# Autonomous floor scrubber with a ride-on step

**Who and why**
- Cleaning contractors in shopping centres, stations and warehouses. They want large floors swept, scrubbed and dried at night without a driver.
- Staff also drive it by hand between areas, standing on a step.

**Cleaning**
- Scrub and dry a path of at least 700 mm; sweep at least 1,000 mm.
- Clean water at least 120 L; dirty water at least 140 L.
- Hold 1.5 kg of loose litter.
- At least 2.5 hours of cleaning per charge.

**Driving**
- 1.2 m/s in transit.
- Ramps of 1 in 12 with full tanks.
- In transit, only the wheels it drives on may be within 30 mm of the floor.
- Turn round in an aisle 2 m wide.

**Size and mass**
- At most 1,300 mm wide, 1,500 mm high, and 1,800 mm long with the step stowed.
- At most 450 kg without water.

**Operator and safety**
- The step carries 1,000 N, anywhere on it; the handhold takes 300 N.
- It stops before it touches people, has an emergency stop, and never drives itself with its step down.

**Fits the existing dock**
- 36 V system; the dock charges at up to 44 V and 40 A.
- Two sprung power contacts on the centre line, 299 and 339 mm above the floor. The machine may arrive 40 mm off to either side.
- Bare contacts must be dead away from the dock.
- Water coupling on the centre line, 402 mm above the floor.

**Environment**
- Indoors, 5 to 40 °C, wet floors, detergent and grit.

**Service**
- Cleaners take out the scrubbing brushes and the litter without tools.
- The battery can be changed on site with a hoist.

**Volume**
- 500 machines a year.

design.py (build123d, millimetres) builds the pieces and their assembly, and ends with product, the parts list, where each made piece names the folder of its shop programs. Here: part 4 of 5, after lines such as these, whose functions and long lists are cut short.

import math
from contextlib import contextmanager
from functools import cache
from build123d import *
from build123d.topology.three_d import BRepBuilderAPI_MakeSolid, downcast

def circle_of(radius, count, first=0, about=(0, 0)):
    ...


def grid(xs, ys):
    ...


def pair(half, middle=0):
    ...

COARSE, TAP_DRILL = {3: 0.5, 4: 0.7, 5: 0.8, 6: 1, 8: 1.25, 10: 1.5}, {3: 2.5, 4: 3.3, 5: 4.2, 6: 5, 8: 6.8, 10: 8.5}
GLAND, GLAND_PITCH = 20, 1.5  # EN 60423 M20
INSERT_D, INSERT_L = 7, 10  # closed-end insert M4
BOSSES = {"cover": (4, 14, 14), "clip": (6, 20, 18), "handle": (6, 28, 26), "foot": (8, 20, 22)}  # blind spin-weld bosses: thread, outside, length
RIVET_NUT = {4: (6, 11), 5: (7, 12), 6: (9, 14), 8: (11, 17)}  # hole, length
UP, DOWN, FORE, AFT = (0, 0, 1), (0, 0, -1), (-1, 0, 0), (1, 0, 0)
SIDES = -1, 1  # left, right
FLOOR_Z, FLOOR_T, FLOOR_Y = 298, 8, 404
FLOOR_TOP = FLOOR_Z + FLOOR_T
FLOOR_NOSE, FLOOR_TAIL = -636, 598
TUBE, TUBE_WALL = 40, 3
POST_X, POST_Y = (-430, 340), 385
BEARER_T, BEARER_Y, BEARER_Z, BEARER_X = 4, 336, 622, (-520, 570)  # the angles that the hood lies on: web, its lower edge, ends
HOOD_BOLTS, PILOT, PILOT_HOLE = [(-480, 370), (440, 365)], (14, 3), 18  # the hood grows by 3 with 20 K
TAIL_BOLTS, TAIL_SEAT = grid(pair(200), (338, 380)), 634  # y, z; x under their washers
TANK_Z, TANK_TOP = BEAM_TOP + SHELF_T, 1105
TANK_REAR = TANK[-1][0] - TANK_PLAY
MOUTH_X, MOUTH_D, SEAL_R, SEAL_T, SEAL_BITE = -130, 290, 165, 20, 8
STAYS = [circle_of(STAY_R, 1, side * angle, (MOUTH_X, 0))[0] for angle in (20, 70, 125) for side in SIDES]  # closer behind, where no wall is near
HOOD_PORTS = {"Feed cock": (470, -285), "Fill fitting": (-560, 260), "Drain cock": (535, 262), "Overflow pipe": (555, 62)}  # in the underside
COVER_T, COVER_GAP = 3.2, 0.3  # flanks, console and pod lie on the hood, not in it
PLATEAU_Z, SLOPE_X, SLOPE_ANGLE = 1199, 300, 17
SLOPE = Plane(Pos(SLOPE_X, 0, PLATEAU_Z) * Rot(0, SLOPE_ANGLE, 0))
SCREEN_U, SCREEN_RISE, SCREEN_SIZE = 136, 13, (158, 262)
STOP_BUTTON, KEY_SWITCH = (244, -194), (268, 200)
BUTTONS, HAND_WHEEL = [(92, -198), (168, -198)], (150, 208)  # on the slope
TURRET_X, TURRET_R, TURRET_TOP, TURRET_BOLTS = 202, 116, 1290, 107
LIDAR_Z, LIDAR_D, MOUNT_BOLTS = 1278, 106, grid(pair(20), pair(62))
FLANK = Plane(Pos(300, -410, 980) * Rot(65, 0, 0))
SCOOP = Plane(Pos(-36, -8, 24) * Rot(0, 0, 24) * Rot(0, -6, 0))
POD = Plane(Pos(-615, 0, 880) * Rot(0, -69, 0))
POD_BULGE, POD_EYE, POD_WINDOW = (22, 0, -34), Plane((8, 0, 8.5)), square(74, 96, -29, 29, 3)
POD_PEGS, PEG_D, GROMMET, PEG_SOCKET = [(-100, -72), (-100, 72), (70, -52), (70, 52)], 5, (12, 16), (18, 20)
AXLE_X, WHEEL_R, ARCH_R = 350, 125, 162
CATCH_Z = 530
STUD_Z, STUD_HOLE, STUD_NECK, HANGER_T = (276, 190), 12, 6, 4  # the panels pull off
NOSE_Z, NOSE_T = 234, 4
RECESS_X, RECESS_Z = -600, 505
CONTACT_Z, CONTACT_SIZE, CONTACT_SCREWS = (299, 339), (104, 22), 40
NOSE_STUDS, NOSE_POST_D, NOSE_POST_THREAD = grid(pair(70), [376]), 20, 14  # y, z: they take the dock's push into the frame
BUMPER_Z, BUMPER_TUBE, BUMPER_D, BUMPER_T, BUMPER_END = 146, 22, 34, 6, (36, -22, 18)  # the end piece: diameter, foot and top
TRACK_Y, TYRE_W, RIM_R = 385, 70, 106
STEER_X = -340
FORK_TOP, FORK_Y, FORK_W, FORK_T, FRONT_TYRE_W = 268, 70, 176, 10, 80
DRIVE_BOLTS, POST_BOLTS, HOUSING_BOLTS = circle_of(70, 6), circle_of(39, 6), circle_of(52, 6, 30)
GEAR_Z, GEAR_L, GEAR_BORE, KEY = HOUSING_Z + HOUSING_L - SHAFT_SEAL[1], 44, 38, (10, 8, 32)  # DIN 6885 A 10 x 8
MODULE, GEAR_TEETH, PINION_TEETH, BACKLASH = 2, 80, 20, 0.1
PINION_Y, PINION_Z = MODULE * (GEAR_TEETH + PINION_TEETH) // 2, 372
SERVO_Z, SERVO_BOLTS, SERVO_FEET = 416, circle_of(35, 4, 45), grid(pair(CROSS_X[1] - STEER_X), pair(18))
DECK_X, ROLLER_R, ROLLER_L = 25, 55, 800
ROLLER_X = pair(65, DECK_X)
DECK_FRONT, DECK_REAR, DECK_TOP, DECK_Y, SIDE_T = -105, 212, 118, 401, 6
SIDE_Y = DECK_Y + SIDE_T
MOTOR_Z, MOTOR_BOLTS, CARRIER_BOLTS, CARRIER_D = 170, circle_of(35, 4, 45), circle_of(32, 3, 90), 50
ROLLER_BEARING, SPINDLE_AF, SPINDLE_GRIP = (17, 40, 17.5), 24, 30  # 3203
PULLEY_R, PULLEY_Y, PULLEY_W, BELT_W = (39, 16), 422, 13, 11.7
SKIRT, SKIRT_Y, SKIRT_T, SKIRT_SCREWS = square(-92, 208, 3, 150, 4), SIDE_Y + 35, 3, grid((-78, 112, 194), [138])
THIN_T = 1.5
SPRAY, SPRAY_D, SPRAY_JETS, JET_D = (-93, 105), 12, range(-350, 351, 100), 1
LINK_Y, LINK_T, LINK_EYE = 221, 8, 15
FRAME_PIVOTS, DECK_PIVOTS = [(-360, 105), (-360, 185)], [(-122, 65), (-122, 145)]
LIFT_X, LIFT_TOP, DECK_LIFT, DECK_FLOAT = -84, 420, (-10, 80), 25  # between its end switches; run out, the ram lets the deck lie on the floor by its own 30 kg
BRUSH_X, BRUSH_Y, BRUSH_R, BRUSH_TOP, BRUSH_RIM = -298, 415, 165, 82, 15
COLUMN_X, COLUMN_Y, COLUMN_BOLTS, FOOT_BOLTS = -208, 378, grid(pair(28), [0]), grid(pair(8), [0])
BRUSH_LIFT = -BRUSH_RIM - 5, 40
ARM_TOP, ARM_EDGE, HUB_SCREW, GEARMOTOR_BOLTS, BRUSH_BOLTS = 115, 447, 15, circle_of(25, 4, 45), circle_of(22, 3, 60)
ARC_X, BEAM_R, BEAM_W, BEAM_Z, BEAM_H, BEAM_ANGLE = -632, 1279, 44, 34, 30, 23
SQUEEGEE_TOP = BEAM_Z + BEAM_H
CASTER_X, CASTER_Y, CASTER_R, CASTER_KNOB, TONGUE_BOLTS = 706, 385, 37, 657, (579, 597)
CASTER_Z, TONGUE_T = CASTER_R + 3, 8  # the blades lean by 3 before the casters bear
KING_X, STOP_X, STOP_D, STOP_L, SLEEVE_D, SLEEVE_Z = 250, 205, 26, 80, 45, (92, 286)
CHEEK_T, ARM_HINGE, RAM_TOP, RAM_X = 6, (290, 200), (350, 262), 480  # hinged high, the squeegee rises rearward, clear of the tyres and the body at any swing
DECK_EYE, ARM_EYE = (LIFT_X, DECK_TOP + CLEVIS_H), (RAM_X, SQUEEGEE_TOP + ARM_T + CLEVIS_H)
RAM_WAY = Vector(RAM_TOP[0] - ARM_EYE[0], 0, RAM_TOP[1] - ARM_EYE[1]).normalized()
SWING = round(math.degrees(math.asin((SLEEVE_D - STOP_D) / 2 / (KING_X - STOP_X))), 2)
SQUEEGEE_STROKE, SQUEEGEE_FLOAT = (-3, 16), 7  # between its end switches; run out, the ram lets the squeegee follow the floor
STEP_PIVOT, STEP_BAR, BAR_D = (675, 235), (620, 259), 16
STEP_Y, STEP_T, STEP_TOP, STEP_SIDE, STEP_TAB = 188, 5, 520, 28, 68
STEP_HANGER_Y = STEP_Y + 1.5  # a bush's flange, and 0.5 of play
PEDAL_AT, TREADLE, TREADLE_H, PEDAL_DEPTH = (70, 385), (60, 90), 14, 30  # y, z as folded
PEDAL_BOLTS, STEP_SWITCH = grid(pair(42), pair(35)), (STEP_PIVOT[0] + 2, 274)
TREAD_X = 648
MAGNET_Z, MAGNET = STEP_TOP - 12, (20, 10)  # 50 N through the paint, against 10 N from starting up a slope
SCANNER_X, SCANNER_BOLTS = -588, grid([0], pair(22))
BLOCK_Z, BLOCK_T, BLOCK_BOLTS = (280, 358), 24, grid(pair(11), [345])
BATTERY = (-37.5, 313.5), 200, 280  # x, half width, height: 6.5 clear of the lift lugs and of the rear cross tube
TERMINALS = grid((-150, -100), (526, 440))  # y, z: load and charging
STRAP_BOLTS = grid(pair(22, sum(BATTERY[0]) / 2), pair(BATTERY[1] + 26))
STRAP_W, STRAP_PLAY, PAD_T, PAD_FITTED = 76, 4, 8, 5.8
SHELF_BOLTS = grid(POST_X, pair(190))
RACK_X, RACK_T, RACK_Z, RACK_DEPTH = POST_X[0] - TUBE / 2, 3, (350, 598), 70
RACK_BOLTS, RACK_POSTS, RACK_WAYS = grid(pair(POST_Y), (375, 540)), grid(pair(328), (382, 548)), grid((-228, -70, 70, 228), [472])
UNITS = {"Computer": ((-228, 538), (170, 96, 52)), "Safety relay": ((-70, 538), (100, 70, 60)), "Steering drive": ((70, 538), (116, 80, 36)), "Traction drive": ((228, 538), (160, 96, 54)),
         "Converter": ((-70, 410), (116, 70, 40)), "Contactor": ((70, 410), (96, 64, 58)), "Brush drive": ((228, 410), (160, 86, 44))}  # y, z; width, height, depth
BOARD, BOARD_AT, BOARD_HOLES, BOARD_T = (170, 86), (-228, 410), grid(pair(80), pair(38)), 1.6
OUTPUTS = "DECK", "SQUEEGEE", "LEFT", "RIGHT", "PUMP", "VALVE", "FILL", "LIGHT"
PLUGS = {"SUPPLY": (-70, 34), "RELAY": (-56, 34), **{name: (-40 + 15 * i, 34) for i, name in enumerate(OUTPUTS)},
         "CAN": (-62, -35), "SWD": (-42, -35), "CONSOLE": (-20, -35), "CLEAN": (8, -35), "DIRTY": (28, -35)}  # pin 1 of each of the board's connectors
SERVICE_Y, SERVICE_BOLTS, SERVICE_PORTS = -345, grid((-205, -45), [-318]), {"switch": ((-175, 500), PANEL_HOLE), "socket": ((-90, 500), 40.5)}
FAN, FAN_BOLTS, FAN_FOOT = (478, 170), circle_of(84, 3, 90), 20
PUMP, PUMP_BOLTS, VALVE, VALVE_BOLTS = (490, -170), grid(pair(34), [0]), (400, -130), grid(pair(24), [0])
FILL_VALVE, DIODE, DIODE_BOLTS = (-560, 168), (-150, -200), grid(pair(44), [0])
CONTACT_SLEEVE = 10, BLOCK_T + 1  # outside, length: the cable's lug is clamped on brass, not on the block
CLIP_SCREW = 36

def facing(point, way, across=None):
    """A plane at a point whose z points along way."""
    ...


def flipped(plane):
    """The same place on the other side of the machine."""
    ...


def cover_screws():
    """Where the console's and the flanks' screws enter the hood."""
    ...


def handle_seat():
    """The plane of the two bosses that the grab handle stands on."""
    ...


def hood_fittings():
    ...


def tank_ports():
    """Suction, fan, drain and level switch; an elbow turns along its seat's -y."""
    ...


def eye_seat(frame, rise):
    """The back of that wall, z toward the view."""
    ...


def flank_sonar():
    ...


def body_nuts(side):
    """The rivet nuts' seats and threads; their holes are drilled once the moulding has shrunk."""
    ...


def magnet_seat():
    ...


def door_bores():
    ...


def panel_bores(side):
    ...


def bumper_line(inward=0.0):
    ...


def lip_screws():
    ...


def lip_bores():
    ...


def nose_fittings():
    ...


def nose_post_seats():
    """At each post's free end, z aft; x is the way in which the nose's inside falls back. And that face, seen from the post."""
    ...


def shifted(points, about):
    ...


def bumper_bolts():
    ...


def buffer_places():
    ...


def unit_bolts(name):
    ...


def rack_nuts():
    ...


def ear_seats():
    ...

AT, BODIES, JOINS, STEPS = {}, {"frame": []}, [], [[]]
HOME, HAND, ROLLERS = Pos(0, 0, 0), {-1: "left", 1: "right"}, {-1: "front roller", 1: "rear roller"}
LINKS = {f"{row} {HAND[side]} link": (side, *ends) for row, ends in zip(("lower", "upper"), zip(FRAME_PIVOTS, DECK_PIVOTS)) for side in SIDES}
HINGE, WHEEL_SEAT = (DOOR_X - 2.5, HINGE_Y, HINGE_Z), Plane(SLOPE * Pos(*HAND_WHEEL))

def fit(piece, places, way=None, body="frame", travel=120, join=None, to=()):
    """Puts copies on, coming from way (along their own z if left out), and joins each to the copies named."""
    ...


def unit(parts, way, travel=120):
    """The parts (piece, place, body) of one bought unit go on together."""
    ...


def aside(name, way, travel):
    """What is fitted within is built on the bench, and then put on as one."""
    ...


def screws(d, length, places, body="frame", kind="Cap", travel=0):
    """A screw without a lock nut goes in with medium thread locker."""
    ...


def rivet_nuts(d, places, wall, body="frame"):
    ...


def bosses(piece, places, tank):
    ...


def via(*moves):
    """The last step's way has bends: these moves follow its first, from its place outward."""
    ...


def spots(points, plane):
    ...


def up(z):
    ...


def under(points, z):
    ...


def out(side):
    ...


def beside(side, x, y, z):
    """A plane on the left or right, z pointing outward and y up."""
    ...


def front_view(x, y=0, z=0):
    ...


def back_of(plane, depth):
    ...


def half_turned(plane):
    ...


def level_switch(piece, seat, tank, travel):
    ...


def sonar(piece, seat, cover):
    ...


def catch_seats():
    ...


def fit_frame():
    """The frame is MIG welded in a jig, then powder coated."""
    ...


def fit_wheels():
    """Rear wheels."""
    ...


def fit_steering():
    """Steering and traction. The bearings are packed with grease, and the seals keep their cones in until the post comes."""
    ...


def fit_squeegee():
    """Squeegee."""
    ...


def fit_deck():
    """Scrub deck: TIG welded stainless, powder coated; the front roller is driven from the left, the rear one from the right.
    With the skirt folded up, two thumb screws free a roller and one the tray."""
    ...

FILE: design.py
def fit_side_brushes():
    """Side brushes."""
    for side in SIDES:
        lift, brush, axis = HAND[side] + " brush arm", HAND[side] + " brush", Plane((BRUSH_X, side * BRUSH_Y, 0))
        column, rotor = Plane((COLUMN_X, side * COLUMN_Y, 0)), half_turned(axis)
        unit([("Lift column", column.offset(FLOOR_Z), "frame"), ("Lift slide", column.offset(ARM_TOP), lift)], DOWN, 320)
        screws(6, 14, spots(COLUMN_BOLTS, back_of(column, 7 - FLOOR_Z)))
        with aside(lift, DOWN, 240):
            fit(HAND[side].title() + " brush arm", axis.offset(ARM_TOP), body=lift)
            unit([("Brush gearmotor", back_of(axis, -ARM_TOP), lift), ("Brush gearmotor shaft", back_of(rotor, -ARM_TOP), brush)], UP)
            screws(5, 10, spots(GEARMOTOR_BOLTS, back_of(axis, 3 - ARM_TOP)), lift)
        screws(6, 12, spots(FOOT_BOLTS, back_of(column, 3 - ARM_TOP)), lift)
        with aside(brush, DOWN, 120):
            fit("Side brush", rotor.offset(BRUSH_TOP), body=brush)
            fit("Brush hub", rotor.offset(BRUSH_TOP), body=brush)
            screws(5, 16, spots(BRUSH_BOLTS, rotor.offset(BRUSH_TOP + 4)), brush)
        screws(6, 8, facing(rotor.from_local_coords((14.5, 0, BRUSH_TOP + HUB_SCREW)), FORE), brush, "Set")


def fit_bumper():
    """Scanner, charging contacts, bumper."""
    fit("Scanner", Pos(SCANNER_X, 0, FLOOR_Z), DOWN)
    screws(5, 16, spots(shifted(SCANNER_BOLTS, (SCANNER_X, 0)), up(FLOOR_TOP)))
    with aside("charging contacts", FORE, 100):
        block = fit("Contact block", front_view(FLOOR_NOSE))
        sleeves = [facing((FLOOR_NOSE - BLOCK_T, *p), AFT) for p in grid(pair(CONTACT_SCREWS), CONTACT_Z)]
        fit("Contact sleeve", sleeves, travel=40, join="press", to=block)
        fit("Contact", [front_view(FLOOR_NOSE - BLOCK_T, 0, z) for z in CONTACT_Z])
        fit("Washer M6", seats := [p.offset(CONTACT_SLEEVE[1]) for p in sleeves], travel=20)
        screws(6, 35, [p.offset(1.6) for p in seats])
    with aside("nose stay", AFT, 40):
        stay = fit("Nose stay", Plane.YZ.offset(FLOOR_NOSE + FLOOR_T))
        fit("Stud grommet", [front_view(FLOOR_NOSE + FLOOR_T, *p) for p in NOSE_STUDS], travel=20, join="press", to=stay)
    screws(6, 30, [facing((FLOOR_NOSE + FLOOR_T + HANGER_T, *p), AFT) for p in BLOCK_BOLTS])
    with aside("bumper", FORE, 400):
        plate = fit("Bumper plate", up(BUMPER_Z - BUMPER_T / 2))
        tube = fit("Bumper tube", up(BUMPER_Z), FORE, join="weld", to=plate)
        fit("Safety edge", up(BUMPER_Z), join="glue", to=tube)
        STEPS[-1][-1] = {"put": ["Safety edge-1"], "along": tube}
        line = bumper_line()
        fit("Tube plug", [facing(line @ end + Vector(0, 0, BUMPER_Z), (line % end) * way, UP) for end, way in ((0, -1), (1, 1))], travel=30, join="press", to=tube)
        with aside("lip", UP, 80):
            rivet_nuts(5, [p for p, _, _ in lip_bores()], fit("Lip", HOME))
        screws(5, 20, under(lip_screws(), BUMPER_Z - BUMPER_T / 2))
    screws(8, 25, under(bumper_bolts(), BUMPER_Z - BUMPER_T / 2))
    fit("Lock nut M8", spots(bumper_bolts(), up(BUMPER_Z + BUMPER_T / 2 + 6)), travel=20)
    via((75, 0, 0))


def fit_electronics():
    """Electronics."""
    board = front_view(RACK_X - RACK_T, *BOARD_AT)
    with aside("electronics", FORE, 80):
        rack = fit("Rack", HOME)
        for d, points in rack_nuts().items():
            fit(f"Clinch nut M{d}", [facing((RACK_X, *p), AFT) for p in points], travel=10, join="press", to=rack)
        fit("Clinch nut M5", [back_of(p, RACK_T) for p in ear_seats()], travel=10, join="press", to=rack)
        for name, (point, _) in UNITS.items():
            fit(name, front_view(RACK_X - RACK_T, *point))
            screws(4, 8, [front_view(RACK_X - RACK_T - 3, *p) for p in unit_bolts(name)])
        fit("Spacer M3x8", spots(BOARD_HOLES, board), travel=20)
        fit("Control board", board.offset(8))
        screws(3, 6, spots(BOARD_HOLES, board.offset(8 + BOARD_T)))
        fit("Spacer M5x70", [front_view(RACK_X - RACK_T, *p) for p in RACK_POSTS], travel=20)
        fit("Rack cover", facing((cover_x := RACK_X - RACK_T - RACK_DEPTH - THIN_T, 0, sum(RACK_Z) / 2), AFT, (0, 1, 0)), FORE)
        screws(5, 10, [front_view(cover_x, *p) for p in RACK_POSTS])
    via((0, 0, 350))
    screws(6, 20, [front_view(RACK_X - RACK_T, *p) for p in RACK_BOLTS])
    fit("Door catch", facing((POST_X[0] + TUBE / 2, -POST_Y, CATCH_Z), AFT, (0, 1, 0)), travel=40)
    screws(4, 40, [p.offset(26) for p in catch_seats()])


def fit_water():
    """Pump, valves, the dock's diode and the vacuum fan."""
    for piece, point, bolts in (("Pump", PUMP, PUMP_BOLTS), ("Water valve", VALVE, VALVE_BOLTS), ("Fill valve", FILL_VALVE, VALVE_BOLTS), ("Dock diode", DIODE, DIODE_BOLTS)):
        fit(piece, Pos(*point, FLOOR_TOP), travel=400)
        screws(5, 10, spots(shifted(bolts, point), up(FLOOR_TOP + 4)))
    with aside("vacuum fan", UP, 400):
        fan = fit("Vacuum fan", Pos(*FAN, FLOOR_TOP + FAN_FOOT))
        fit("Rubber mount", spots(shifted(FAN_BOLTS, FAN), up(FLOOR_TOP)), DOWN, travel=30)
        screws(6, 10, spots(shifted(FAN_BOLTS, FAN), up(FLOOR_TOP + FAN_FOOT + 4)))
        fit("Exhaust elbow", Pos(*FAN, FLOOR_TOP + FAN_FOOT), out(1), join="press", to=fan)
    screws(6, 14, under(shifted(FAN_BOLTS, FAN), FLOOR_Z))


def pedal_seat():
    return Plane(Plane.YZ.offset(TREAD_X + STEP_T) * Pos(*PEDAL_AT))


def step_switch_seat():
    return beside(-1, STEP_SWITCH[0], STEP_HANGER_Y + LINK_T, STEP_SWITCH[1])


def fit_tail():
    """Tail and step. The tail comes off from outside, and opens the bay of the pump, the cocks, the fan and the hood's rear screws."""
    with aside("tail", AFT, 150):
        fit("Insert M4", magnet_seat(), travel=30, join="press", to=fit("Tail", HOME))  # melted in with a hot tool
        fit("Step magnet", magnet_seat(), travel=20)
        screws(4, 16, magnet_seat().offset(MAGNET[1]), kind="Countersunk")
    fit("Washer 6x17", seats := [facing((TAIL_SEAT, *p), AFT) for p in TAIL_BOLTS], travel=30)
    screws(6, 45, [p.offset(3) for p in seats])
    with aside("step", AFT, 100):
        fit("Step mat", Plane.YZ.offset(TREAD_X - SKIRT_T), FORE, "step", 20, "glue", fit("Step", HOME, body="step"))
        fit("Pedal", pedal_seat(), body="step", travel=60)
        screws(5, 8, spots(PEDAL_BOLTS, pedal_seat().offset(4)), "step", travel=40)
    for side in SIDES:
        fit("Shoulder screw 12x10", seat := beside(side, STEP_PIVOT[0], STEP_Y + 10, STEP_PIVOT[1]), body="step", travel=35)
        fit("Lock nut M10", back_of(seat, 10 + STEP_T), body="step", travel=30)
    fit("Step switch", step_switch_seat(), travel=30)
    fit("Panel nut M12", step_switch_seat(), travel=45)


def fit_body():
    """Lower body."""
    for side in SIDES:
        name, seats = HAND[side].title(), body_nuts(side)
        with aside(HAND[side] + " body", out(side), 200):
            moulding = fit(name + " body", HOME)
            for seat, d in seats:
                rivet_nuts(d, seat, moulding)
            if side < 0:
                with aside("door", UP, 280):
                    *leaf, strike = [p for p, _, _ in door_bores()]
                    rivet_nuts(5, leaf + [strike], fit("Door", HOME, body="door"), "door")
                    fit("Door strike", strike, body="door", travel=20)
                    screws(5, 20, strike.offset(6), "door", "Countersunk")
                    unit([("Hinge fixed leaf", Pos(HINGE), "frame"), ("Hinge moving leaf", Pos(HINGE), "door")], AFT, 60)
                    screws(5, 16, [p.offset(2) for p in leaf], "door")
                screws(5, 16, [p.offset(2) for p, d in seats if d == 5])
        fit("Washer M8", seats := [p.offset(TUBE_WALL) for p, d in seats if d == 8], travel=100)
        via((45, 0, 0), (0, 0, 400))
        screws(8, 20, [p.offset(1.6) for p in seats], travel=100)
        via((45, 0, 0), (0, 0, 400))
        with aside(HAND[side] + " panel", out(side), 200):
            rivet_nuts(5, seats := [p for p, _, _ in panel_bores(side)], fit(name + " panel", HOME))
            studs = fit("Ball stud", seats, travel=30)
        JOINS.extend([stud, stud.replace("Ball stud", "Stud grommet"), "snap"] for stud in studs)


def fit_service_panel():
    """Main switch and charging socket, behind the door."""
    with aside("service panel", out(1), 60):
        fit("Service panel", HOME)
        for piece, nut, ((x, z), _) in zip(("Main switch", "Charge socket"), ("Panel nut M22", "Panel nut M40"), SERVICE_PORTS.values()):
            fit(piece, seat := beside(-1, x, -SERVICE_Y, z), travel=60)
            fit(nut, back_of(seat, 3), travel=60)
    via((0, 0, 400))
    screws(6, 10, spots(SERVICE_BOLTS, up(FLOOR_TOP + 3)))


def clip_seat():
    return Plane(hood_fittings()["clip"] * Pos(-CLIP_SCREW, 0))


def nozzle_seat():
    return Plane(clip_seat() * Pos(0, 0, 26) * Rot(-90, 0, 0))


def fit_tanks():
    """Battery and tanks. Bosses are spin welded into the tanks, pipes and fittings hot-gas welded; each tank is then leak tested."""
    fit("Battery", Pos(BATTERY[0][0], 0, FLOOR_TOP), travel=400)
    with aside("battery strap", UP, 400):
        strap = fit("Battery strap", middle := Pos(sum(BATTERY[0]) / 2, 0, FLOOR_TOP))
        fit("Battery pad", middle * Pos(0, 0, BATTERY[2] + PAD_FITTED - PAD_T), DOWN, travel=300, join="glue", to=strap)
    screws(8, 12, spots(STRAP_BOLTS, up(FLOOR_TOP + 3)))
    shelf = fit("Shelf", HOME)
    screws(5, 16, spots(SHELF_BOLTS, up(TANK_Z)), kind="Countersunk")
    fittings, (console_seats, *flank_seats) = hood_fittings(), cover_screws()
    with aside("hood", UP, 150):
        hood = fit("Hood", HOME)
        bosses("Cover boss", [p.offset(-0.2) for p in console_seats + flank_seats[0] + flank_seats[1]], hood)
        bosses("Handle boss", fittings["handle"], hood)
        bosses("Clip boss", [fittings["clip"]], hood)
        bosses("Tank boss", fittings["bolts"], hood)
        pegs = [p.offset(-2) for p in fittings["pod"]]
        for seat, socket in zip(pegs, bosses("Peg socket", pegs, hood)):
            fit("Peg grommet", seat, travel=30, join="press", to=socket)
        duct = fit("Cable duct", fittings["duct"].offset(-0.7), travel=280, join="weld", to=hood)
        fit("Upper camera", fittings["duct"], travel=50, join="press", to=duct)
        for piece, seat in zip(HOOD_PORTS, fittings["under"]):
            fit(piece, seat, travel=340, join="weld", to=hood)
        level_switch("Level probe", fittings["under"][-1], hood, 340)
        fit("Filler", fittings["filler"], join="weld", to=hood)
    for seat in fittings["bolts"]:  # the nose and the tail are still off: they are reached from the ends
        way = (-250, 0, 0) if seat.origin.X < 0 else (250, -math.copysign(130, seat.origin.Y), 0)
        fit("Washer 8x30", seat.offset(BEARER_T), travel=70)
        via(way)
        screws(8, 20, seat.offset(BEARER_T + 2.5), travel=70)
        via(way)
    with aside("dirty tank", UP, 600):
        tank, (*ports, top) = fit("Dirty tank", HOME), tank_ports()
        fit("Tank stay", spots(STAYS, up(TANK_Z)), travel=540, join="weld", to=tank)
        for piece, port in zip(("Suction inlet", "Float filter", "Drain outlet"), ports):
            fit(piece, port, travel=460, join="weld", to=tank)
        level_switch("Level switch", top, tank, 120)
    JOINS.append([tank, shelf, "rests"])
    fit("Basket", Pos(MOUTH_X, 0, TANK_TOP), travel=250, join="rests", to=tank)
    fit("Lid seal", Pos(MOUTH_X, 0, TANK_TOP), join="rests", to=tank)
    holder = fit("Hose clip", clip_seat(), travel=60)
    screws(6, 12, fittings["clip"].offset(3.5))
    fit("Drain nozzle", nozzle_seat(), travel=90, join="clamp", to=holder)


def fit_console():
    """Console."""
    top, turret = up(PLATEAU_Z), Plane((TURRET_X, 0, PLATEAU_Z))
    with aside("console", UP, 150):
        console = fit("Console", HOME)
        fit("Screen", SLOPE * Pos(SCREEN_U, 0, SCREEN_RISE), UP, join="glue", to=console)
        for piece, seats in (("Stop button", spots([STOP_BUTTON], top)), ("Key switch", spots([KEY_SWITCH], top)), ("Push button", spots(BUTTONS, SLOPE))):
            fit(piece, seats, travel=60)
            fit("Panel nut M22", [back_of(p, COVER_T) for p in seats], travel=60)
        unit([("Wheel encoder", WHEEL_SEAT, "frame"), ("Wheel encoder shaft", WHEEL_SEAT, "hand wheel")], -WHEEL_SEAT.z_dir)
        fit("Panel nut M22", WHEEL_SEAT, travel=60)
        unit([("Hand wheel", WHEEL_SEAT.offset(11), "hand wheel"), ("Spinner", WHEEL_SEAT * Pos(*circle_of(61, 1, 240)[0], 47), "hand wheel")], WHEEL_SEAT.z_dir)
        screws(5, 10, facing(WHEEL_SEAT.from_local_coords((14, 0, 19)), WHEEL_SEAT.x_dir), "hand wheel", "Set", 14)
        fit("Lidar mount", turret)
        screws(5, 16, spots(MOUNT_BOLTS, turret.offset(3)))
        fit("Lock nut M5", spots(MOUNT_BOLTS, back_of(turret, COVER_T)), travel=30)
        unit([("Lidar", Pos(TURRET_X, 0, LIDAR_Z), "frame"), ("Lidar window", Pos(TURRET_X, 0, LIDAR_Z + 17), "frame")], UP)
        screws(6, 12, facing((TURRET_X, 0, LIDAR_Z - 3), DOWN))
        fit("Turret", turret, travel=170)
        screws(4, 10, spots(circle_of(TURRET_BOLTS, 4, 45), turret.offset(COVER_T)), kind="Button")
        fit("Nut M4", spots(circle_of(TURRET_BOLTS, 4, 45), back_of(turret, COVER_T)), travel=20)
    screws(4, 10, [p.offset(COVER_GAP + COVER_T) for p in cover_screws()[0]], kind="Button")
    fit("Grab handle", handle_seat(), travel=60)
    screws(6, 20, [p.offset(10) for p in hood_fittings()["handle"]])


def fit_covers():
    """Flanks, pod, nose and lid."""
    for side, seats in zip(SIDES, cover_screws()[1:]):
        handed = (lambda plane: plane) if side < 0 else flipped
        with aside(HAND[side] + " flank", handed(FLANK).z_dir, 100):
            flank = fit(HAND[side].title() + " flank", handed(FLANK))
            fit("Camera", handed(Plane(FLANK * eye_seat(SCOOP, 15).location)), -handed(FLANK).z_dir, join="glue", to=flank)
            sonar("Flank sonar", handed(flank_sonar().offset(0.4)), flank)
        screws(4, 10, [p.offset(COVER_GAP + COVER_T) for p in seats], kind="Button")
    with aside("pod", POD.z_dir, 100):
        pod = fit("Pod", POD)
        fit("Camera", POD * eye_seat(POD_EYE, 9).location, -POD.z_dir, join="glue", to=pod)
    JOINS.extend([pod, f"Peg grommet-{i + 1}", "press"] for i in range(len(POD_PEGS)))
    with aside("nose", FORE, 300):
        nose = fit("Nose", HOME)
        fit("Light bar", HOME, FORE, travel=200, join="glue", to=nose)
        fit("Dock eye", HOME, FORE, travel=40, join="glue", to=nose)
        fit("Cliff sensor", recess := front_view(RECESS_X, 0, RECESS_Z))
        fit("Panel nut M20", back_of(recess, NOSE_T), travel=50)
        for seat in nose_fittings()["sonars"]:
            sonar("Sonar", seat, nose)
        fit("Fill port", port := nose_fittings()["port"], travel=50)
        fit("Panel nut M30", back_of(port, NOSE_T + 0.15), travel=50)
        fit("Nose post", seats := nose_post_seats()[0], travel=60, join="glue", to=nose)  # solvent bonded in a jig
        studs = fit("Ball stud", seats, travel=30)
    JOINS.extend([stud, stud.replace("Ball stud", "Stud grommet"), "snap"] for stud in studs)
    screws(5, 10, [p.offset(0.2) for p in nose_fittings()["screws"]], kind="Button")
    fit("Lid", HOME, body="lid", travel=130)


STAGES = [fit_frame, fit_wheels, fit_steering, fit_squeegee, fit_deck, fit_side_brushes, fit_bumper, fit_electronics, fit_water, fit_body,
          fit_service_panel, fit_tanks, fit_tail, fit_console, fit_covers]


# ================================================================ what the pieces are
MILD, S355, C45, STAINLESS = "mild steel S235", "structural steel S355", "steel C45", "stainless steel 304"
WHITE, DARK, BLACK, GREY, RED = "#ececee plastic", "#38393b plastic", "#161617 plastic", "#9a9c9f plastic", "#b5342c plastic"
BLACK_PAINT, ZINC_STEEL = "#242527 paint", "zinc steel"
DRIVE_WHEEL = "drive wheel 250: motor 36 V 1100 W, gearbox 25:1, encoder and spring-applied brake"
SERVO = "servo motor 36 V 200 W with planetary gearbox 50:1 and absolute encoder"
ROLLER_MOTOR, BRUSH_MOTOR = "permanent-magnet motor 36 V 450 W 2200 rpm", "motor 36 V 80 W with planetary gearbox 25:1, 120 rpm"
RAM, SHORT_RAM = (f"linear actuator 24 V 50 W 1500 N, self-locking, end switches set to a stroke of {high - low}" for low, high in (DECK_LIFT, SQUEEGEE_STROKE))
COLUMN = "guided linear actuator 24 V 15 W 200 N, self-locking, with end switches"
LIDAR, SONAR, ENCODER = "3D lidar 16 lines 12 V 9 W, Ethernet", "twin ultrasonic sensor in ribbed rubber housing 12 V 0.3 W", "steering encoder with friction brake 12 V 0.5 W"


def made(folder, material, finish, **more):
    return {"folder": folder, "material": material, "finish": finish, **more}


def bought(name, finish, grams, threads=None, **more):
    return {"bought": name, "finish": finish, "grams": grams, **({"threads": threads} if threads else {}), **more}


def female(d, start, end, points=((0, 0),), pitch=None):
    return [{"male": False, "d": d, "pitch": pitch or COARSE[d], "from": [*p, start], "to": [*p, end]} for p in points]


def male(d, start, end, pitch=None):
    return [dict(thread, male=True) for thread in female(d, start, end, pitch=pitch)]


def nut_thread(d):
    return female(d, 1.25 * d - RIVET_NUT[d][1], -RIVET_NUT[d][1])


def radial(bore, outside, z=PULLEY_W / 2):
    return [{"male": False, "d": 5, "pitch": COARSE[5], "from": [outside, 0, z], "to": [bore, 0, z]}]

def pieces():
    standards = {"Cap": "ISO4762", "Button": "ISO7380", "Countersunk": "ISO10642", "Set": "ISO4026"}
    return {
        "Floor": made("floor", MILD, BLACK_PAINT),
        "Front post": made("front_post", MILD, BLACK_PAINT),
        "Rear post": made("rear_post", MILD, BLACK_PAINT),
        "Side rail": made("side_rail", MILD, BLACK_PAINT),
        "Cross tube": made("cross_tube", MILD, BLACK_PAINT),
        "Top beam": made("top_beam", MILD, BLACK_PAINT),
        "Left bearer": made("left_bearer", MILD, BLACK_PAINT),
        "Right bearer": made("right_bearer", MILD, BLACK_PAINT),
        "Lift lug": made("lift_lug", MILD, BLACK_PAINT),
        "King pin": made("king_pin", MILD, BLACK_PAINT),
        "Stop pin": made("stop_pin", MILD, BLACK_PAINT),
        "Axle leg": made("axle_leg", MILD, BLACK_PAINT),
        "Link hanger": made("link_hanger", MILD, BLACK_PAINT),
        "Bumper hanger": made("bumper_hanger", MILD, BLACK_PAINT),
        "Panel hanger": made("panel_hanger", MILD, BLACK_PAINT),
        "Long panel hanger": made("long_panel_hanger", MILD, BLACK_PAINT),
        "Step hanger": made("step_hanger", MILD, BLACK_PAINT),
        "Step bar": made("step_bar", MILD, BLACK_PAINT),
        "Shelf": made("shelf", MILD, BLACK_PAINT),
        "Servo bracket": made("servo_bracket", MILD, BLACK_PAINT),
        "Deck link": made("deck_link", MILD, BLACK_PAINT),
        "Swivel sleeve": made("swivel_sleeve", MILD, BLACK_PAINT),
        "Swivel cheek": made("swivel_cheek", S355, BLACK_PAINT),
        "Squeegee arm": made("squeegee_arm", MILD, BLACK_PAINT),
        "Arm rib": made("arm_rib", MILD, BLACK_PAINT),
        "Bumper plate": made("bumper_plate", MILD, BLACK_PAINT),
        "Bumper tube": made("bumper_tube", MILD, BLACK_PAINT),
        "Battery strap": made("battery_strap", MILD, BLACK_PAINT),
        "Service panel": made("service_panel", MILD, BLACK_PAINT),
        "Nose stay": made("nose_stay", MILD, BLACK_PAINT),
        "Stub axle": made("stub_axle", C45, ZINC_STEEL),
        "Steering post": made("steering_post", C45, ZINC_STEEL),
        "Steering gear": made("steering_gear", C45, "blackened steel"),
        "Pinion": made("pinion", C45, "blackened steel"),
        "Wheel spacer": made("wheel_spacer", MILD, ZINC_STEEL),
        "Hub liner": made("hub_liner", MILD, ZINC_STEEL),
        "Steering housing": made("steering_housing", MILD, ZINC_STEEL),
        "Fork": made("fork", S355, BLACK_PAINT),
        "Step": made("step", S355, BLACK_PAINT),
        "Wheel hub": made("wheel_hub", "PA6-GF30", "#d5d6d8 plastic"),
        "Tyre": made("tyre", "rubber NR", "#a9abae plastic"),
        "Deck hood": made("deck_hood", STAINLESS, BLACK_PAINT),
        "Left deck side": made("left_deck_side", STAINLESS, BLACK_PAINT),
        "Right deck side": made("right_deck_side", STAINLESS, BLACK_PAINT),
        "Deck lug": made("deck_lug", STAINLESS, BLACK_PAINT),
        "Deck clevis": made("deck_clevis", STAINLESS, BLACK_PAINT),
        "Spray bar": made("spray_bar", STAINLESS, BLACK_PAINT),
        "Drive spindle": made("drive_spindle", STAINLESS, STAINLESS),
        "Idler spindle": made("idler_spindle", STAINLESS, STAINLESS),
        "Idler plate": made("idler_plate", STAINLESS, STAINLESS),
        "Skirt strap": made("skirt_strap", STAINLESS, STAINLESS),
        "Left brush arm": made("left_brush_arm", STAINLESS, STAINLESS),
        "Right brush arm": made("right_brush_arm", STAINLESS, STAINLESS),
        "Front strap": made("front_strap", STAINLESS, STAINLESS),
        "Rear strap": made("rear_strap", STAINLESS, STAINLESS),
        "Caster tongue": made("caster_tongue", STAINLESS, STAINLESS),
        "Caster fork": made("caster_fork", STAINLESS, STAINLESS),
        "Arm clevis": made("arm_clevis", MILD, BLACK_PAINT),
        "Bearing carrier": made("bearing_carrier", "aluminium 6061-T6", "aluminium"),
        "Brush hub": made("brush_hub", "aluminium 6061-T6", "aluminium"),
        "Squeegee beam": made("squeegee_beam", "aluminium 6061-T6", "aluminium"),
        "Rack": made("rack", "aluminium 5052-H32", "aluminium"),
        "Rack cover": made("rack_cover", "aluminium 5052-H32", "aluminium"),
        "Lidar mount": made("lidar_mount", "aluminium 5052-H32", "aluminium"),
        "Belt guard": made("belt_guard", "ABS", BLACK),
        "Battery pad": made("battery_pad", "foam", BLACK),
        "Litter tray": made("litter_tray", "LDPE", DARK),
        "Skirt": made("skirt", "rubber NR", DARK),
        "Step mat": made("step_mat", "rubber NR", BLACK),
        "Lid seal": made("lid_seal", "foam", BLACK),
        "Front blade": made("front_blade", "rubber NR", DARK),
        "Rear blade": made("rear_blade", "rubber NR", DARK),
        "Splash guard": made("splash_guard", "rubber NR", BLACK),
        "Buffer roller": made("buffer_roller", "acetal (POM)", GREY),
        "Contact block": made("contact_block", "acetal (POM)", BLACK),
        "Contact": made("contact", "brass C360", "brass"),
        "Control board": made("control_board", "FR4", "#1f6b3a plastic"),
        "Hood": made("hood", "HDPE", WHITE),
        "Dirty tank": made("dirty_tank", "HDPE", GREY),
        "Cable duct": made("duct", "HDPE", BLACK),
        "Tank stay": made("tank_stay", "HDPE", BLACK),
        "Lid": made("lid", "ABS", WHITE),
        "Console": made("console", "ABS", WHITE),
        "Turret": made("turret", "ABS", WHITE),
        "Left flank": made("left_flank", "ABS", WHITE),
        "Right flank": made("right_flank", "ABS", WHITE),
        "Pod": made("pod", "ABS", WHITE),
        "Left body": made("left_body", "HDPE", DARK),
        "Right body": made("right_body", "HDPE", DARK),
        "Tail": made("tail", "HDPE", DARK),
        "Door": made("door", "HDPE", DARK),
        "Left panel": made("left_panel", "HDPE", DARK),
        "Right panel": made("right_panel", "HDPE", DARK),
        "Lip": made("lip", "HDPE", DARK),
        "Nose": made("nose", "ABS", "#1d1e20 plastic"),
        "Nose post": made("nose_post", "ABS", BLACK),
        "Wheel bearing inner ring": {"bought": "BEARING 6205"},
        "Wheel bearing outer ring": {"bought": "BEARING 6205"},
        "Steering bearing inner ring": bought("taper roller bearing 32008", "steel", 150),
        "Steering bearing outer ring": bought("taper roller bearing 32008", "steel", 120),
        "Shaft seal": bought("shaft seal DIN 3760 AS 50 x 68 x 8, NBR", BLACK, 22, material="rubber NBR"),
        "Grease nipple": bought("grease nipple DIN 71412 A M6", ZINC_STEEL, 3, male(6, 0, -5.5)),
        "Roller bearing inner ring": bought("stainless double-row ball bearing 3203-2RS", "steel", 35),
        "Roller bearing outer ring": bought("stainless double-row ball bearing 3203-2RS", "steel", 60),
        "Pivot bush": bought("flanged polymer plain bush 12 x 14 x 9", GREY, 1),
        "Swivel bush": bought("flanged sintered bronze bush 25 x 30 x 22", "bronze", 45),
        "Washer 10x32": bought("large washer 10.5 x 32 x 2.5", ZINC_STEEL, 14),
        "Key": bought("parallel key DIN 6885 A 10 x 8 x 32", "steel", 19),
        "Shaft nut": bought("self-locking shaft nut KM7 M35 x 1.5", "steel", 70, female(35, 0, 8, pitch=1.5)),
        "Hub cap": bought("rubber push-in hub cap 52", "#d5d6d8 plastic", 13, material="rubber"),
        "Traction motor": bought(DRIVE_WHEEL, BLACK_PAINT, 7500, female(8, FORK_Y - FORK_T, FORK_Y - FORK_T - 11, DRIVE_BOLTS)),
        "Traction hub": bought(DRIVE_WHEEL, "grey paint", 11000),
        "Traction tyre": bought(DRIVE_WHEEL, GREY, 1700),
        "Steering servo": bought(SERVO, BLACK_PAINT, 3000, female(5, 0, -12, SERVO_BOLTS)),
        "Steering servo shaft": bought(SERVO, "steel", 75),
        "Roller motor": bought(ROLLER_MOTOR, BLACK_PAINT, 6400, female(6, 0, -12, MOTOR_BOLTS)),
        "Roller motor shaft": bought(ROLLER_MOTOR, "steel", 50),
        "Brush gearmotor": bought(BRUSH_MOTOR, BLACK_PAINT, 1800, female(5, 0, -12, GEARMOTOR_BOLTS)),
        "Brush gearmotor shaft": bought(BRUSH_MOTOR, "steel", 70),
        "Roller pulley": bought("poly-V pulley 5PJ 78, bore 17", "aluminium", 150, radial(ROLLER_BEARING[0] / 2, PULLEY_R[0])),
        "Motor pulley": bought("poly-V pulley 5PJ 32, bore 12", "steel", 65, radial(6, PULLEY_R[1])),
        "Belt": bought("elastic poly-V belt 5PJ 432", BLACK, 16, material="rubber"),
        "Roller brush": bought("nylon roller brush 110 x 800, hexagon drive", "#3c3d40 plastic", 2400),
        "Side brush": bought("nylon side brush 330", "#26272a plastic", 650, female(5, 0, -14, BRUSH_BOLTS)),
        "Ram case": bought(RAM, "aluminium", 1100),
        "Ram rod": bought(RAM, "steel", 250),
        "Short ram case": bought(SHORT_RAM, "aluminium", 1100),
        "Short ram rod": bought(SHORT_RAM, "steel", 250),
        "Lift column": bought(COLUMN, BLACK_PAINT, 800),
        "Lift slide": bought(COLUMN, "aluminium", 220, female(6, 0, 14, FOOT_BOLTS)),
        "End cap": bought("compression stop end 12, with grip ring", BLACK, 2),
        "Spray elbow": bought("compression elbow 12 to hose tail 6, with grip ring", BLACK, 5),
        "Suction elbow": bought("rubber hose elbow 60 degrees, spigot 34", BLACK, 55, material="rubber"),
        "Star knob": bought("stainless star knob 32, M8 x 20", "steel", 60, male(8, 0, -20)),
        "Caster knob": bought("stainless star knob 32, M8 x 12", "steel", 57, male(8, 0, -12)),
        "Channel dam": bought("rubber buffer 45 x 30, stud M10 x 12", BLACK, 75, male(10, 0, 12), material="rubber"),
        "Caster wheel": bought("polyurethane wheel 75 x 28, plain bore 8.2", GREY, 120),
        "Scanner": bought("2D safety lidar 24 V 4 W, Ethernet and two protective-field outputs", BLACK, 280, female(5, 0, -12, SCANNER_BOLTS)),
        "Lidar": bought(LIDAR, "#c9cbcd paint", 760, female(6, 0, 12)),
        "Lidar window": bought(LIDAR, "#14244a plastic", 70),
        "Camera": bought("colour depth camera module 5 V 2 W, USB", BLACK, 30),
        "Upper camera": bought("colour depth camera in rubber plug housing 44, 5 V 2 W, USB", BLACK, 60, material="rubber"),
        "Sonar": bought(SONAR, "#1d1e20 plastic", 25, material="rubber"),
        "Flank sonar": bought(SONAR, WHITE, 25, material="rubber"),
        "Sonar ring": bought(SONAR, GREY, 1),
        "Cliff sensor": bought("laser obstacle and drop sensor 12 V 2 W", "#0c0c0d plastic", 120, male(20, 0, -20, 1.5)),
        "Dock eye": bought("infrared docking sensor 12 V 0.5 W", GREY, 15),
        "Light bar": bought("LED light strip in opal diffuser 24 V 6 W", WHITE, 170),
        "Safety edge": bought("pressure-sensitive safety edge 24 V, for tube 22", "#26272a plastic", 700, material="rubber"),
        "Battery": bought("LiFePO4 battery 36 V 200 Ah with BMS protection, thermistor, CAN, 150 A fuse, lifting bars and a charging port that is dead until a charger is found", "#2b4a78 paint", 70000),
        "Computer": bought("navigation computer with IMU and radio 24 V 45 W", "aluminium", 1400),
        "Safety relay": bought("configurable two-channel safety relay 24 V 3 W, five inputs, contacts 10 A", "aluminium", 300),
        "Steering drive": bought("servo drive 36 V 15 A, CAN", "aluminium", 450),
        "Traction drive": bought("traction motor controller 36 V 80 A with brake output, CAN", "aluminium", 1200),
        "Converter": bought("DC/DC converter 36 V to 24 V 15 A and 12 V 10 A", "aluminium", 600),
        "Contactor": bought("main contactor 36 V 200 A with fused distribution, coil 24 V", "aluminium", 750),
        "Brush drive": bought("five-channel motor controller 36 V 5 x 25 A, CAN", "aluminium", 1000),
        "Dock diode": bought("ideal diode 60 V 60 A with 63 A fuse", "aluminium", 190),
        "Pedal": bought("sealed floor pedal 24 V 0.5 W, spring return, Hall sensor and two enabling contacts", BLACK, 420),
        "Step switch": bought("inductive safety switch M12 x 1, 24 V 0.5 W", "steel", 25, male(12, 28, -LINK_T, 1)),
        "Screen": bought("touch screen 10.1 inch 12 V 8 W", "#101114 plastic", 700),
        "Stop button": bought("emergency stop button 22, two NC contacts 24 V 3 A", "#d8202a plastic", 60, male(22, 0, -12, 1)),
        "Push button": bought("push button switch 22, 24 V 3 A", "steel", 30, male(22, 0, -12, 1)),
        "Key switch": bought("key switch 22, 24 V 3 A", BLACK, 70, male(22, 0, -12, 1)),
        "Main switch": bought("battery isolator switch 48 V 150 A", RED, 180, male(22, 0, -12, 1)),
        "Charge socket": bought("charging socket 48 V 50 A with cap", BLACK, 140, male(40, 0, -14, 1.5)),
        "Fill port": bought("dock water coupling with check valve, M30", BLACK, 30, male(30, 0, -16, 1.5)),
        "Wheel encoder": bought(ENCODER, BLACK, 110, male(22, -COVER_T, 9, 1)),
        "Wheel encoder shaft": bought(ENCODER, "steel", 28),
        "Hand wheel": bought("hand wheel 136 with spinner knob", BLACK, 140, radial(5, 14.5, 8)),
        "Spinner": bought("hand wheel 136 with spinner knob", BLACK, 15),
        "Grab handle": bought("bow handle 122", BLACK, 70),
        "Hinge fixed leaf": bought("cranked hinge 150", BLACK_PAINT, 250),
        "Hinge moving leaf": bought("cranked hinge 150", BLACK_PAINT, 180),
        "Door catch": bought("magnetic door catch 40 N", BLACK, 90),
        "Door strike": bought("steel strike disc 20", ZINC_STEEL, 12),
        "Step magnet": bought("neodymium pot magnet 20 x 10 with countersunk hole, 90 N", ZINC_STEEL, 18),
        "Exhaust elbow": bought("rubber exhaust elbow 38", BLACK, 110, material="rubber"),
        "Vacuum fan": bought("three-stage vacuum motor 36 V 560 W", "aluminium", 3200),
        "Rubber mount": bought("rubber mount 20 x 20, M6", BLACK, 20, female(6, 0, 8) + female(6, FAN_FOOT, FAN_FOOT - 8)),
        "Pump": bought("diaphragm water pump with strainer 24 V 30 W", BLACK, 1100),
        "Water valve": bought("solenoid water valve 24 V 6 W", BLACK, 200),
        "Fill valve": bought("solenoid water valve 24 V 6 W, normally closed, 10 bar, hose tails 13", BLACK, 220),
        "Feed cock": bought("weld-in ball cock 20 with hose tail 6", BLACK, 35, material="HDPE"),
        "Drain cock": bought("weld-in ball cock 20 with hose tail 13", BLACK, 35, material="HDPE"),
        "Overflow pipe": bought("weld-in standpipe 20 with hose tail 19", BLACK, 50, material="HDPE"),
        "Fill fitting": bought("weld-in tank fitting 20 with hose tail 13", BLACK, 22, material="HDPE"),
        **{name: bought(f"spin-weld blind boss {outside} with moulded-in brass thread M{d}", colour, grams, female(d, PILOT[1] * (kind == "foot"), 3 - length), material="HDPE")
           for name, kind, colour, grams in (("Tank boss", "foot", BLACK, 14), ("Cover boss", "cover", WHITE, 3), ("Clip boss", "clip", WHITE, 9), ("Handle boss", "handle", WHITE, 26))
           for d, outside, length in [BOSSES[kind]]},
        "Peg socket": bought("spin-weld blind socket 18, bore 12", WHITE, 3, material="HDPE"),
        "Level switch": bought("capacitive level switch, rod 14, 24 V 0.5 W", BLACK, 30),
        "Level probe": bought("capacitive level probe with two switch points, rod 14, 24 V 0.5 W", BLACK, 70),
        "Tank grommet": bought("rubber tank grommet 14 for hole 20", BLACK, 4, material="rubber"),
        "Filler": bought("weld-in vented filler neck with cap 50", BLACK, 45, material="HDPE"),
        "Peg grommet": bought("blind peg grommet 12 x 16", BLACK, 2, material="rubber"),
        "Suction inlet": bought("weld-in tank inlet elbow 44 with pipe 400 and check flap, for hose 38", BLACK, 290, material="HDPE"),
        "Float filter": bought("weld-in float shut-off filter with elbow 44 for hose 38", BLACK, 160, material="HDPE"),
        "Drain outlet": bought("weld-in flush tank outlet elbow 32 for hose 25", BLACK, 40, material="HDPE"),
        "Basket": bought("debris basket 284", GREY, 260),
        "Hose clip": bought("spring clip 44", BLACK, 12),
        "Drain nozzle": bought("drain hose end 44 with cap, for hose 25", BLACK, 85),
        "Contact sleeve": bought("knurled brass compression limiter 6.4 x 10 x 25", "brass", 10),
        "Insert M4": bought("knurled closed-end heat-set insert M4", "brass", 2, female(4, 0, 1 - INSERT_L)),
        "Spacer M3x8": bought("hexagon spacer M3 x 8, male and female", "steel", 2, male(3, 0, -5) + female(3, 8, 2)),
        "Spacer M5x70": bought("hexagon spacer M5 x 70, male and female", "steel", 30, male(5, 0, -7) + female(5, 70, 58)),
        "Spacer M6x20": bought("hexagon spacer M6 x 20, male and female", "steel", 13, male(6, 0, -8) + female(6, 20, 6)),
        "Spacer M6x35": bought("hexagon spacer M6 x 35, male and female", "steel", 22, male(6, 0, -8) + female(6, 35, 21)),
        "Shoulder screw 8x50": bought("shoulder screw ISO 7379 8 x 50, M6", "steel", 28, male(6, -50, -61)),
        "Shoulder screw 8x60": bought("shoulder screw ISO 7379 8 x 60, M6", "steel", 32, male(6, -60, -71)),
        "Shoulder screw 12x10": bought("shoulder screw ISO 7379 12 x 10, M10", "steel", 32, male(10, -10, -26)),
        "Shoulder screw 12x12": bought("shoulder screw ISO 7379 12 x 12, M10", "steel", 34, male(10, -12, -28)),
        "Shoulder screw 12x25": bought("shoulder screw ISO 7379 12 x 25, M10", "steel", 45, male(10, -25, -41)),
        "Rivet nut M4": bought("knurled rivet nut M4, flush head", ZINC_STEEL, 1, nut_thread(4)),
        "Rivet nut M5": bought("knurled rivet nut M5, flush head", ZINC_STEEL, 2, nut_thread(5)),
        "Rivet nut M6": bought("knurled rivet nut M6, flush head", ZINC_STEEL, 4, nut_thread(6)),
        "Rivet nut M8": bought("knurled rivet nut M8, flush head", ZINC_STEEL, 6, nut_thread(8)),
        "Clinch nut M3": {"bought": "CLINCH M3"},
        "Clinch nut M4": {"bought": "CLINCH M4"},
        "Clinch nut M5": {"bought": "CLINCH M5"},
        "Thumb screw": bought("knurled thumb screw DIN 653 M6 x 12, with locking patch", "steel", 20, male(6, 0, -12)),
        "Ball stud": bought("ball stud 7.4, M5 x 12", ZINC_STEEL, 5, male(5, 0, -12)),
        "Stud grommet": bought("rubber grommet 6 for hole 12", BLACK, 1, material="rubber"),
        "Cable gland": bought("cable gland M20 x 1.5 with strain relief, for 6 to 12", BLACK, 12, male(GLAND, 0, -FLOOR_T, GLAND_PITCH)),
        "Thin nut M10": {"bought": "ISO4035 M10"},
        "Washer M8": {"bought": "ISO7089 M8"},
        "Washer 6x17": bought("heavy washer DIN 7349 6.4 x 17 x 3", ZINC_STEEL, 4.5),
        "Washer 8x30": bought("large washer 8.4 x 30 x 2.5", ZINC_STEEL, 13),
        "Panel nut M12": bought("lock nut M12 x 1", "steel", 4, female(12, 0, 4, pitch=1)),
        "Panel nut M20": bought("panel nut M20 x 1.5", BLACK, 3, female(20, 0, 5, pitch=1.5)),
        "Panel nut M22": bought("panel nut M22 x 1", BLACK, 3, female(22, 0, 5, pitch=1)),
        "Panel nut M30": bought("panel nut M30 x 1.5", BLACK, 5, female(30, 0, 5, pitch=1.5)),
        "Panel nut M40": bought("panel nut M40 x 1.5", BLACK, 6, female(40, 0, 5, pitch=1.5)),
        "Lock nut M5": {"bought": "ISO7040 M5"},
        "Lock nut M6": {"bought": "ISO7040 M6"},
        "Lock nut M8": {"bought": "ISO7040 M8"},
        "Lock nut M10": {"bought": "ISO7040 M10"},
        "Lock nut M20": {"bought": "ISO7040 M20"},
        "Washer M6": {"bought": "ISO7089 M6"},
        "Grommet 20": bought("rubber cable grommet for hole 20", BLACK, 2, material="rubber"),
        "Grommet 36": bought("rubber cable grommet for hole 36", BLACK, 5, material="rubber"),
        "Grommet 70": bought("rubber cable grommet for hole 70", BLACK, 14, material="rubber"),
        "Tube plug": bought("ribbed plug with end buffer 36 for tube 22 x 2", BLACK, 55, material="rubber"),
        "Nut M4": {"bought": "ISO4032 M4"},
        **{name: {"bought": f"{standards[name.split()[0]]} {name.split()[2]}"} for name in AT if name.split()[0] in standards and "screw" in name},
        "Button screw M4x10": {"bought": "ISO7380 M4x10", "finish": STAINLESS},
    }


# ================================================================ how it moves
SIDEWAYS, RAISING = [0, 1, 0], [0, -1, 0]


def hinge(name, on, at, axis, moves=None, **more):
    return {"name": name, "type": "hinge", "on": on, "moves": moves or name, "at": list(at), "axis": list(axis), **more}


def slide(name, on, moves, at, axis, stroke, **more):
    return {"name": name, "type": "slide", "on": on, "moves": moves, "at": list(at), "axis": list(axis), "range": list(stroke), **more}


def pivot(point, y=0):
    return [point[0], y, point[1]]


def joints():
    found = [hinge("steering", "frame", (STEER_X, 0, GEAR_Z), UP, "fork", range=[-90, 90]), hinge("pinion", "frame", (STEER_X, PINION_Y, GEAR_Z), UP),
             hinge("traction", "fork", (STEER_X, 0, WHEEL_R), RAISING, "front wheel")]
    found += [hinge(name, "frame", pivot(fixed, side * LINK_Y), RAISING) for name, (side, fixed, _) in LINKS.items()]
    found += [hinge("deck pivot", "lower left link", pivot(DECK_PIVOTS[0], -LINK_Y), RAISING, "deck"),
              hinge("deck ram", "frame", (LIFT_X, 0, LIFT_TOP), RAISING),  # its pin also rises by DECK_FLOAT in the lugs' slots once the rollers bear
              slide("deck lift", "deck ram", "deck rod", pivot(DECK_EYE), UP, DECK_LIFT),
              hinge("squeegee swing", "frame", (KING_X, 0, SLEEVE_Z[0]), UP, "swivel", range=[-SWING, SWING], holds_by="load"),
              hinge("squeegee pivot", "swivel", pivot(ARM_HINGE), RAISING, "squeegee"),
              hinge("squeegee ram", "swivel", pivot(RAM_TOP), RAISING),  # its pin also rises by SQUEEGEE_FLOAT in the cheeks' slots once the casters bear
              slide("squeegee lift", "squeegee ram", "squeegee rod", pivot(ARM_EYE), RAM_WAY, SQUEEGEE_STROKE)]
    for (side, name), x, buffer in zip(ROLLERS.items(), ROLLER_X, buffer_places()):
        hand, brush = HAND[side], (BRUSH_X, side * BRUSH_Y, BRUSH_TOP)
        found += [hinge(name, "deck", (x, 0, ROLLER_R), SIDEWAYS), hinge(name + " motor", "deck", (DECK_X, side * DECK_Y, MOTOR_Z), SIDEWAYS),
                  hinge(hand + " wheel", "frame", (AXLE_X, side * TRACK_Y, WHEEL_R), RAISING),
                  slide(hand + " brush lift", "frame", hand + " brush arm", (COLUMN_X, side * COLUMN_Y, ARM_TOP), UP, BRUSH_LIFT), hinge(hand + " brush", hand + " brush arm", brush, UP),
                  hinge(hand + " buffer", "squeegee", (*buffer, SQUEEGEE_TOP), UP), hinge(hand + " caster", "squeegee", (CASTER_X, side * CASTER_Y, CASTER_Z), RAISING)]
    return found + [hinge("step", "frame", pivot(STEP_PIVOT), SIDEWAYS, range=[0, 90], holds_by=["Step-1", "Step magnet-1"]),
                    hinge("door", "frame", HINGE, UP, range=[0, 95], holds_by=["Door strike-1", "Door catch-1"]),
                    hinge("hand wheel", "frame", WHEEL_SEAT.origin, WHEEL_SEAT.z_dir, holds_by=["Wheel encoder shaft-1", "Wheel encoder-1"]),
                    slide("lid", "frame", "lid", (MOUTH_X, 0, TANK_TOP), UP, (0, 130), loose=True)]


def loops():
    found = [{"between": [name, "deck"], "at": pivot(moving, side * LINK_Y), "axis": SIDEWAYS} for name, (side, _, moving) in list(LINKS.items())[1:]]
    return found + [{"between": [body + " rod", body], "at": pivot(eye), "axis": SIDEWAYS} for body, eye in (("deck", DECK_EYE), ("squeegee", ARM_EYE))]


def couples():
    belts = [{"follows": name + " motor", "drive": name, "between": [f"Motor pulley-{i}", f"Roller pulley-{i}"], "belt": f"Belt-{i}"} for i, name in enumerate(ROLLERS.values(), 1)]
    return belts + [{"follows": "pinion", "drive": "steering", "ratio": -GEAR_TEETH / PINION_TEETH, "between": ["Pinion-1", "Steering gear-1"]}]


def stops():
    found = [("squeegee swing", side * SWING, f"Swivel cheek-{i}", "Stop pin-1") for i, side in enumerate(SIDES, 1)]
    found += [("step", 0, "Step-1", "Step magnet-1"), ("step", 90, "Step-1", "Step bar-1"), ("door", 0, "Door strike-1", "Door catch-1")]
    return [{"joint": joint, "at": at, "between": between} for joint, at, *between in found]


def drive(joint, fixed, moving, copy, rated, peak, speed, **more):
    return {"joint": joint, "by": [f"{fixed}-{copy}", f"{moving}-{copy}"], "rated": rated, "peak": peak, "speed": speed, **more}


def drives():
    found = [drive("traction", "Traction motor", "Traction hub", 1, 82, 200, 690, brake=True), drive("steering", "Steering servo", "Steering servo shaft", 1, 105, 200, 90),
             drive("deck lift", "Ram case", "Ram rod", 1, 1500, 1800, 12, brake=True), drive("squeegee lift", "Short ram case", "Short ram rod", 1, 1500, 1800, 12, brake=True)]
    for i, side in enumerate(SIDES, 1):
        found += [drive(ROLLERS[side], "Roller motor", "Roller motor shaft", i, 4.5, 9, 5400), drive(HAND[side] + " brush", "Brush gearmotor", "Brush gearmotor shaft", i, 5, 10, 720),
                  drive(HAND[side] + " brush lift", "Lift column", "Lift slide", i, 200, 250, 15, brake=True)]
    return found


def flows():
    """Water through the spray bar, and the vacuum's air through the squeegee."""
    jet = Vector(SPRAY[0], SPRAY_JETS[-1], SPRAY[1]) + Vector(ROLLER_X[0] - SPRAY[0], 0, ROLLER_R - SPRAY[1]).normalized() * (SPRAY_D / 2 - 0.5)
    return [{"of": "water", "bar": 2, "in": [SPRAY[0], -SIDE_Y - 20, SPRAY[1] + 21], "out": list(jet), "bore": JET_D},
            {"of": "air", "bar": 0.18, "in": [ARC_X + BEAM_R, 0, BEAM_Z + 2], "out": [ARC_X + BEAM_R - 20, 0, SQUEEGEE_TOP + 47], "bore": 26}]


def show():
    def working(turns):
        return {"front roller": -turns, "rear roller": turns, "left brush": -turns, "right brush": turns}

    def tools(deck, squeegee, brushes):
        return {"deck lift": deck, "squeegee lift": squeegee, "left brush lift": brushes, "right brush lift": brushes}
    return [{"move": tools(DECK_LIFT[1], SQUEEGEE_STROKE[1], BRUSH_LIFT[1]), "seconds": 1}, {"move": {"steering": 60, "hand wheel": 180}, "seconds": 0.8},
            {"move": {"steering": -45, "hand wheel": -135}, "seconds": 0.9}, {"move": {"steering": 0, "hand wheel": 0, **tools(0, 0, -BRUSH_RIM)}, "seconds": 1},
            {"move": {"traction": 360, **working(1080)}, "seconds": 2.5, "steady": True}]


# ================================================================ cables and hoses
# The loom is tied to the frame every 150, and each hose is clipped on its tail or ends in a cuff; each lead ends in a keyed plug or a lug.
# Ties, clips, cuffs and the leads' own plugs are left out
WAY_Z, PLUG_X, BOARD_X = RACK_WAYS[0][1], RACK_X - RACK_T - 28, RACK_X - RACK_T - 8 - BOARD_T
BEHIND, ABOVE, BEFORE, COVER_WAY = RACK_X + 50, BOARD_X - 44, RACK_X - RACK_DEPTH - 25, 150  # where the cables turn: behind the rack, over the board and before the cover
LANE_Y, RISER_X, LOOM = -BATTERY[1] - 12, TANK_REAR + 12, 6


def cable(d, *way, finish="black rubber"):
    """Through corners that are rounded to over three diameters; a body's name says what carries the corners after it."""
    body, corners = "frame", []
    for item in way:
        if isinstance(item, str):
            body = item
        else:
            corners.append((body, Vector(item)))
    legs = [(b - a).normalized() for (_, a), (_, b) in zip(corners, corners[1:])]
    points = [(*corners[0], legs[0])]
    for (carrier, corner), a, b in zip(corners[1:], legs, legs[1:]):
        lead = 3.2 * d * math.tan(math.radians(a.get_angle(b)) / 2)
        points += [(carrier, corner - a * lead, a), (carrier, corner + b * lead, b)]
    points.append((*corners[-1], legs[-1]))
    return {"d": d, "finish": finish, "through": [[carrier, [round(v, 1) for v in point], [round(v, 3) for v in along]] for carrier, point, along in points]}


def plug(name, y, turn=0, z=WAY_Z, x=0):
    """Out of a unit's plug, to the cable way between the two rows of units."""
    (middle, level_), (_, high, _) = UNITS[name]
    return [(PLUG_X + x + 6 * (not turn), middle + y, level_ + math.copysign(high / 2 + 4, WAY_Z - level_)), (PLUG_X + x + 20 * (not turn), middle + y + turn, z)]


def behind(name, y, z=WAY_Z):
    """From a unit's plug through the rack."""
    return plug(name, y, z=z) + [(BEHIND, UNITS[name][0][0] + y, z)]


def terminal(name, pin=0):
    """Off a connector of the control board, so far along it."""
    x, y = PLUGS[name]
    return [(depth, BOARD_AT[0] - x - pin, BOARD_AT[1] + y) for depth in (BOARD_X - (7 if y < 0 else 9.2 if name in OUTPUTS else 12), ABOVE)]


def from_board(name, pin=2):
    """From a connector of the control board through the rack."""
    x, y = PLUGS[name]
    way_y = BOARD_AT[0] - 0.7 * (x + pin)
    return terminal(name, pin) + [(ABOVE, way_y, WAY_Z + (y > 0) * 2 - 2), (BEHIND, way_y, WAY_Z - 6)]


def forward(start, side, k):
    """Out through one of the two holes in the rack's cover; k picks the place in the hole."""
    y, z = circle_of(8, 8, about=(side * COVER_WAY, WAY_Z + 2))[k]
    return [*start, (start[-1][0], y, z), (BEFORE, y, z)]


def onto(seat, depth, run_in=22):
    """Square onto the back of a part that reaches depth behind its seat."""
    return [seat.offset(-depth - run_in).origin, seat.offset(-depth).origin]


def link(d, one, y, other, to_y, z=WAY_Z, x=0, **colour):
    """From unit to unit under the rack's cover."""
    turn = math.copysign(3 * d, UNITS[other][0][0] + to_y - UNITS[one][0][0] - y)
    return cable(d, *plug(one, y, turn, z, x), *plug(other, to_y, -turn, z, x)[::-1], **colour)


def power_cables():
    (switch_x, switch_z), (socket_x, socket_z) = (point for point, _ in SERVICE_PORTS.values())
    plus, charge_plus, minus, charge_minus = [(BATTERY[0][0] - 14, *point) for point in TERMINALS]
    red, (anode, cathode) = {"finish": "red plastic"}, [(x, DIODE[1], FLOOR_TOP + 34) for x in pair(25, DIODE[0])]
    found = [cable(12, plus, (switch_x + 6, *plus[1:]), (switch_x + 6, -250, switch_z), (switch_x + 6, SERVICE_Y + 30, switch_z), **red),
             cable(12, (switch_x - 6, SERVICE_Y + 30, switch_z), (switch_x - 6, -180, switch_z), (-280, -20, 460), (-340, 48, 460), *behind("Contactor", -22, 466)[:2][::-1], **red),
             cable(12, minus, (-150, *minus[1:]), (-260, 10, 480), (-340, 60, 480), *behind("Contactor", -10, 470)[:2][::-1]),
             cable(4, (BATTERY[0][0], -40, 560), (-200, -40, 560), *behind("Computer", 33, 478)[::-1])]
    for (x, y, z), colour, offset, contact_z in ((charge_plus, red, 8, CONTACT_Z[1]), (charge_minus, {}, -8, CONTACT_Z[0])):
        found.append(cable(7, (x, y - 4, z), (socket_x - offset, y - 4, z), (socket_x - offset, -240, socket_z), (socket_x - offset, SERVICE_Y + 40, socket_z), **colour))
        stud, way = (FLOOR_NOSE + 4, -CONTACT_SCREWS - 5, contact_z), (-148 + offset / 2, -130 + offset / 2)
        start = [anode, (*anode[:2], 385), (*way, 385)] if colour else [(x, y + 4, z), (*way, z)]
        found.append(cable(7, *start, (*way, 286), (-300, -170 - offset, 290), (-560, -170 - offset, 290), (stud[0], -120 - offset, 290), stud, **colour))
    x, y, z = charge_plus
    found.append(cable(7, (x, y + 4, z), (-110, y + 4, z), (*cathode[:2], 400), cathode, **red))
    for colour, x in ((red, -4.6), ({}, 4.6)):
        found += [link(9, "Contactor", 11, "Traction drive", -39, WAY_Z + 6, x, **colour), link(9, "Contactor", 21, "Brush drive", -39, WAY_Z - 4, x, **colour)]
    found += [link(8, "Contactor", -16, "Converter", 26), cable(8, plug("Contactor", 10)[0], plug("Steering drive", 10)[0]), cable(4, plug("Converter", -20)[0], plug("Safety relay", -20)[0]),
              link(5, "Converter", -28, "Computer", 42), link(4, "Safety relay", 22, "Contactor", -24), link(4, "Computer", 36, "Steering drive", -28),
              link(4, "Steering drive", 28, "Traction drive", -40), cable(4, plug("Traction drive", -14)[0], plug("Brush drive", -14)[0]), link(4, "Computer", 40, "Safety relay", -24)]
    return found + [cable(6, *terminal("SUPPLY", 2.5), *plug("Converter", -12, -20)[::-1]), cable(6, *terminal("RELAY", 2.5), *plug("Safety relay", -10, -24, WAY_Z + 6)[::-1]),
                    cable(4, *terminal("CAN", 4), (ABOVE, -198, WAY_Z - 12), plug("Computer", 30)[0])]
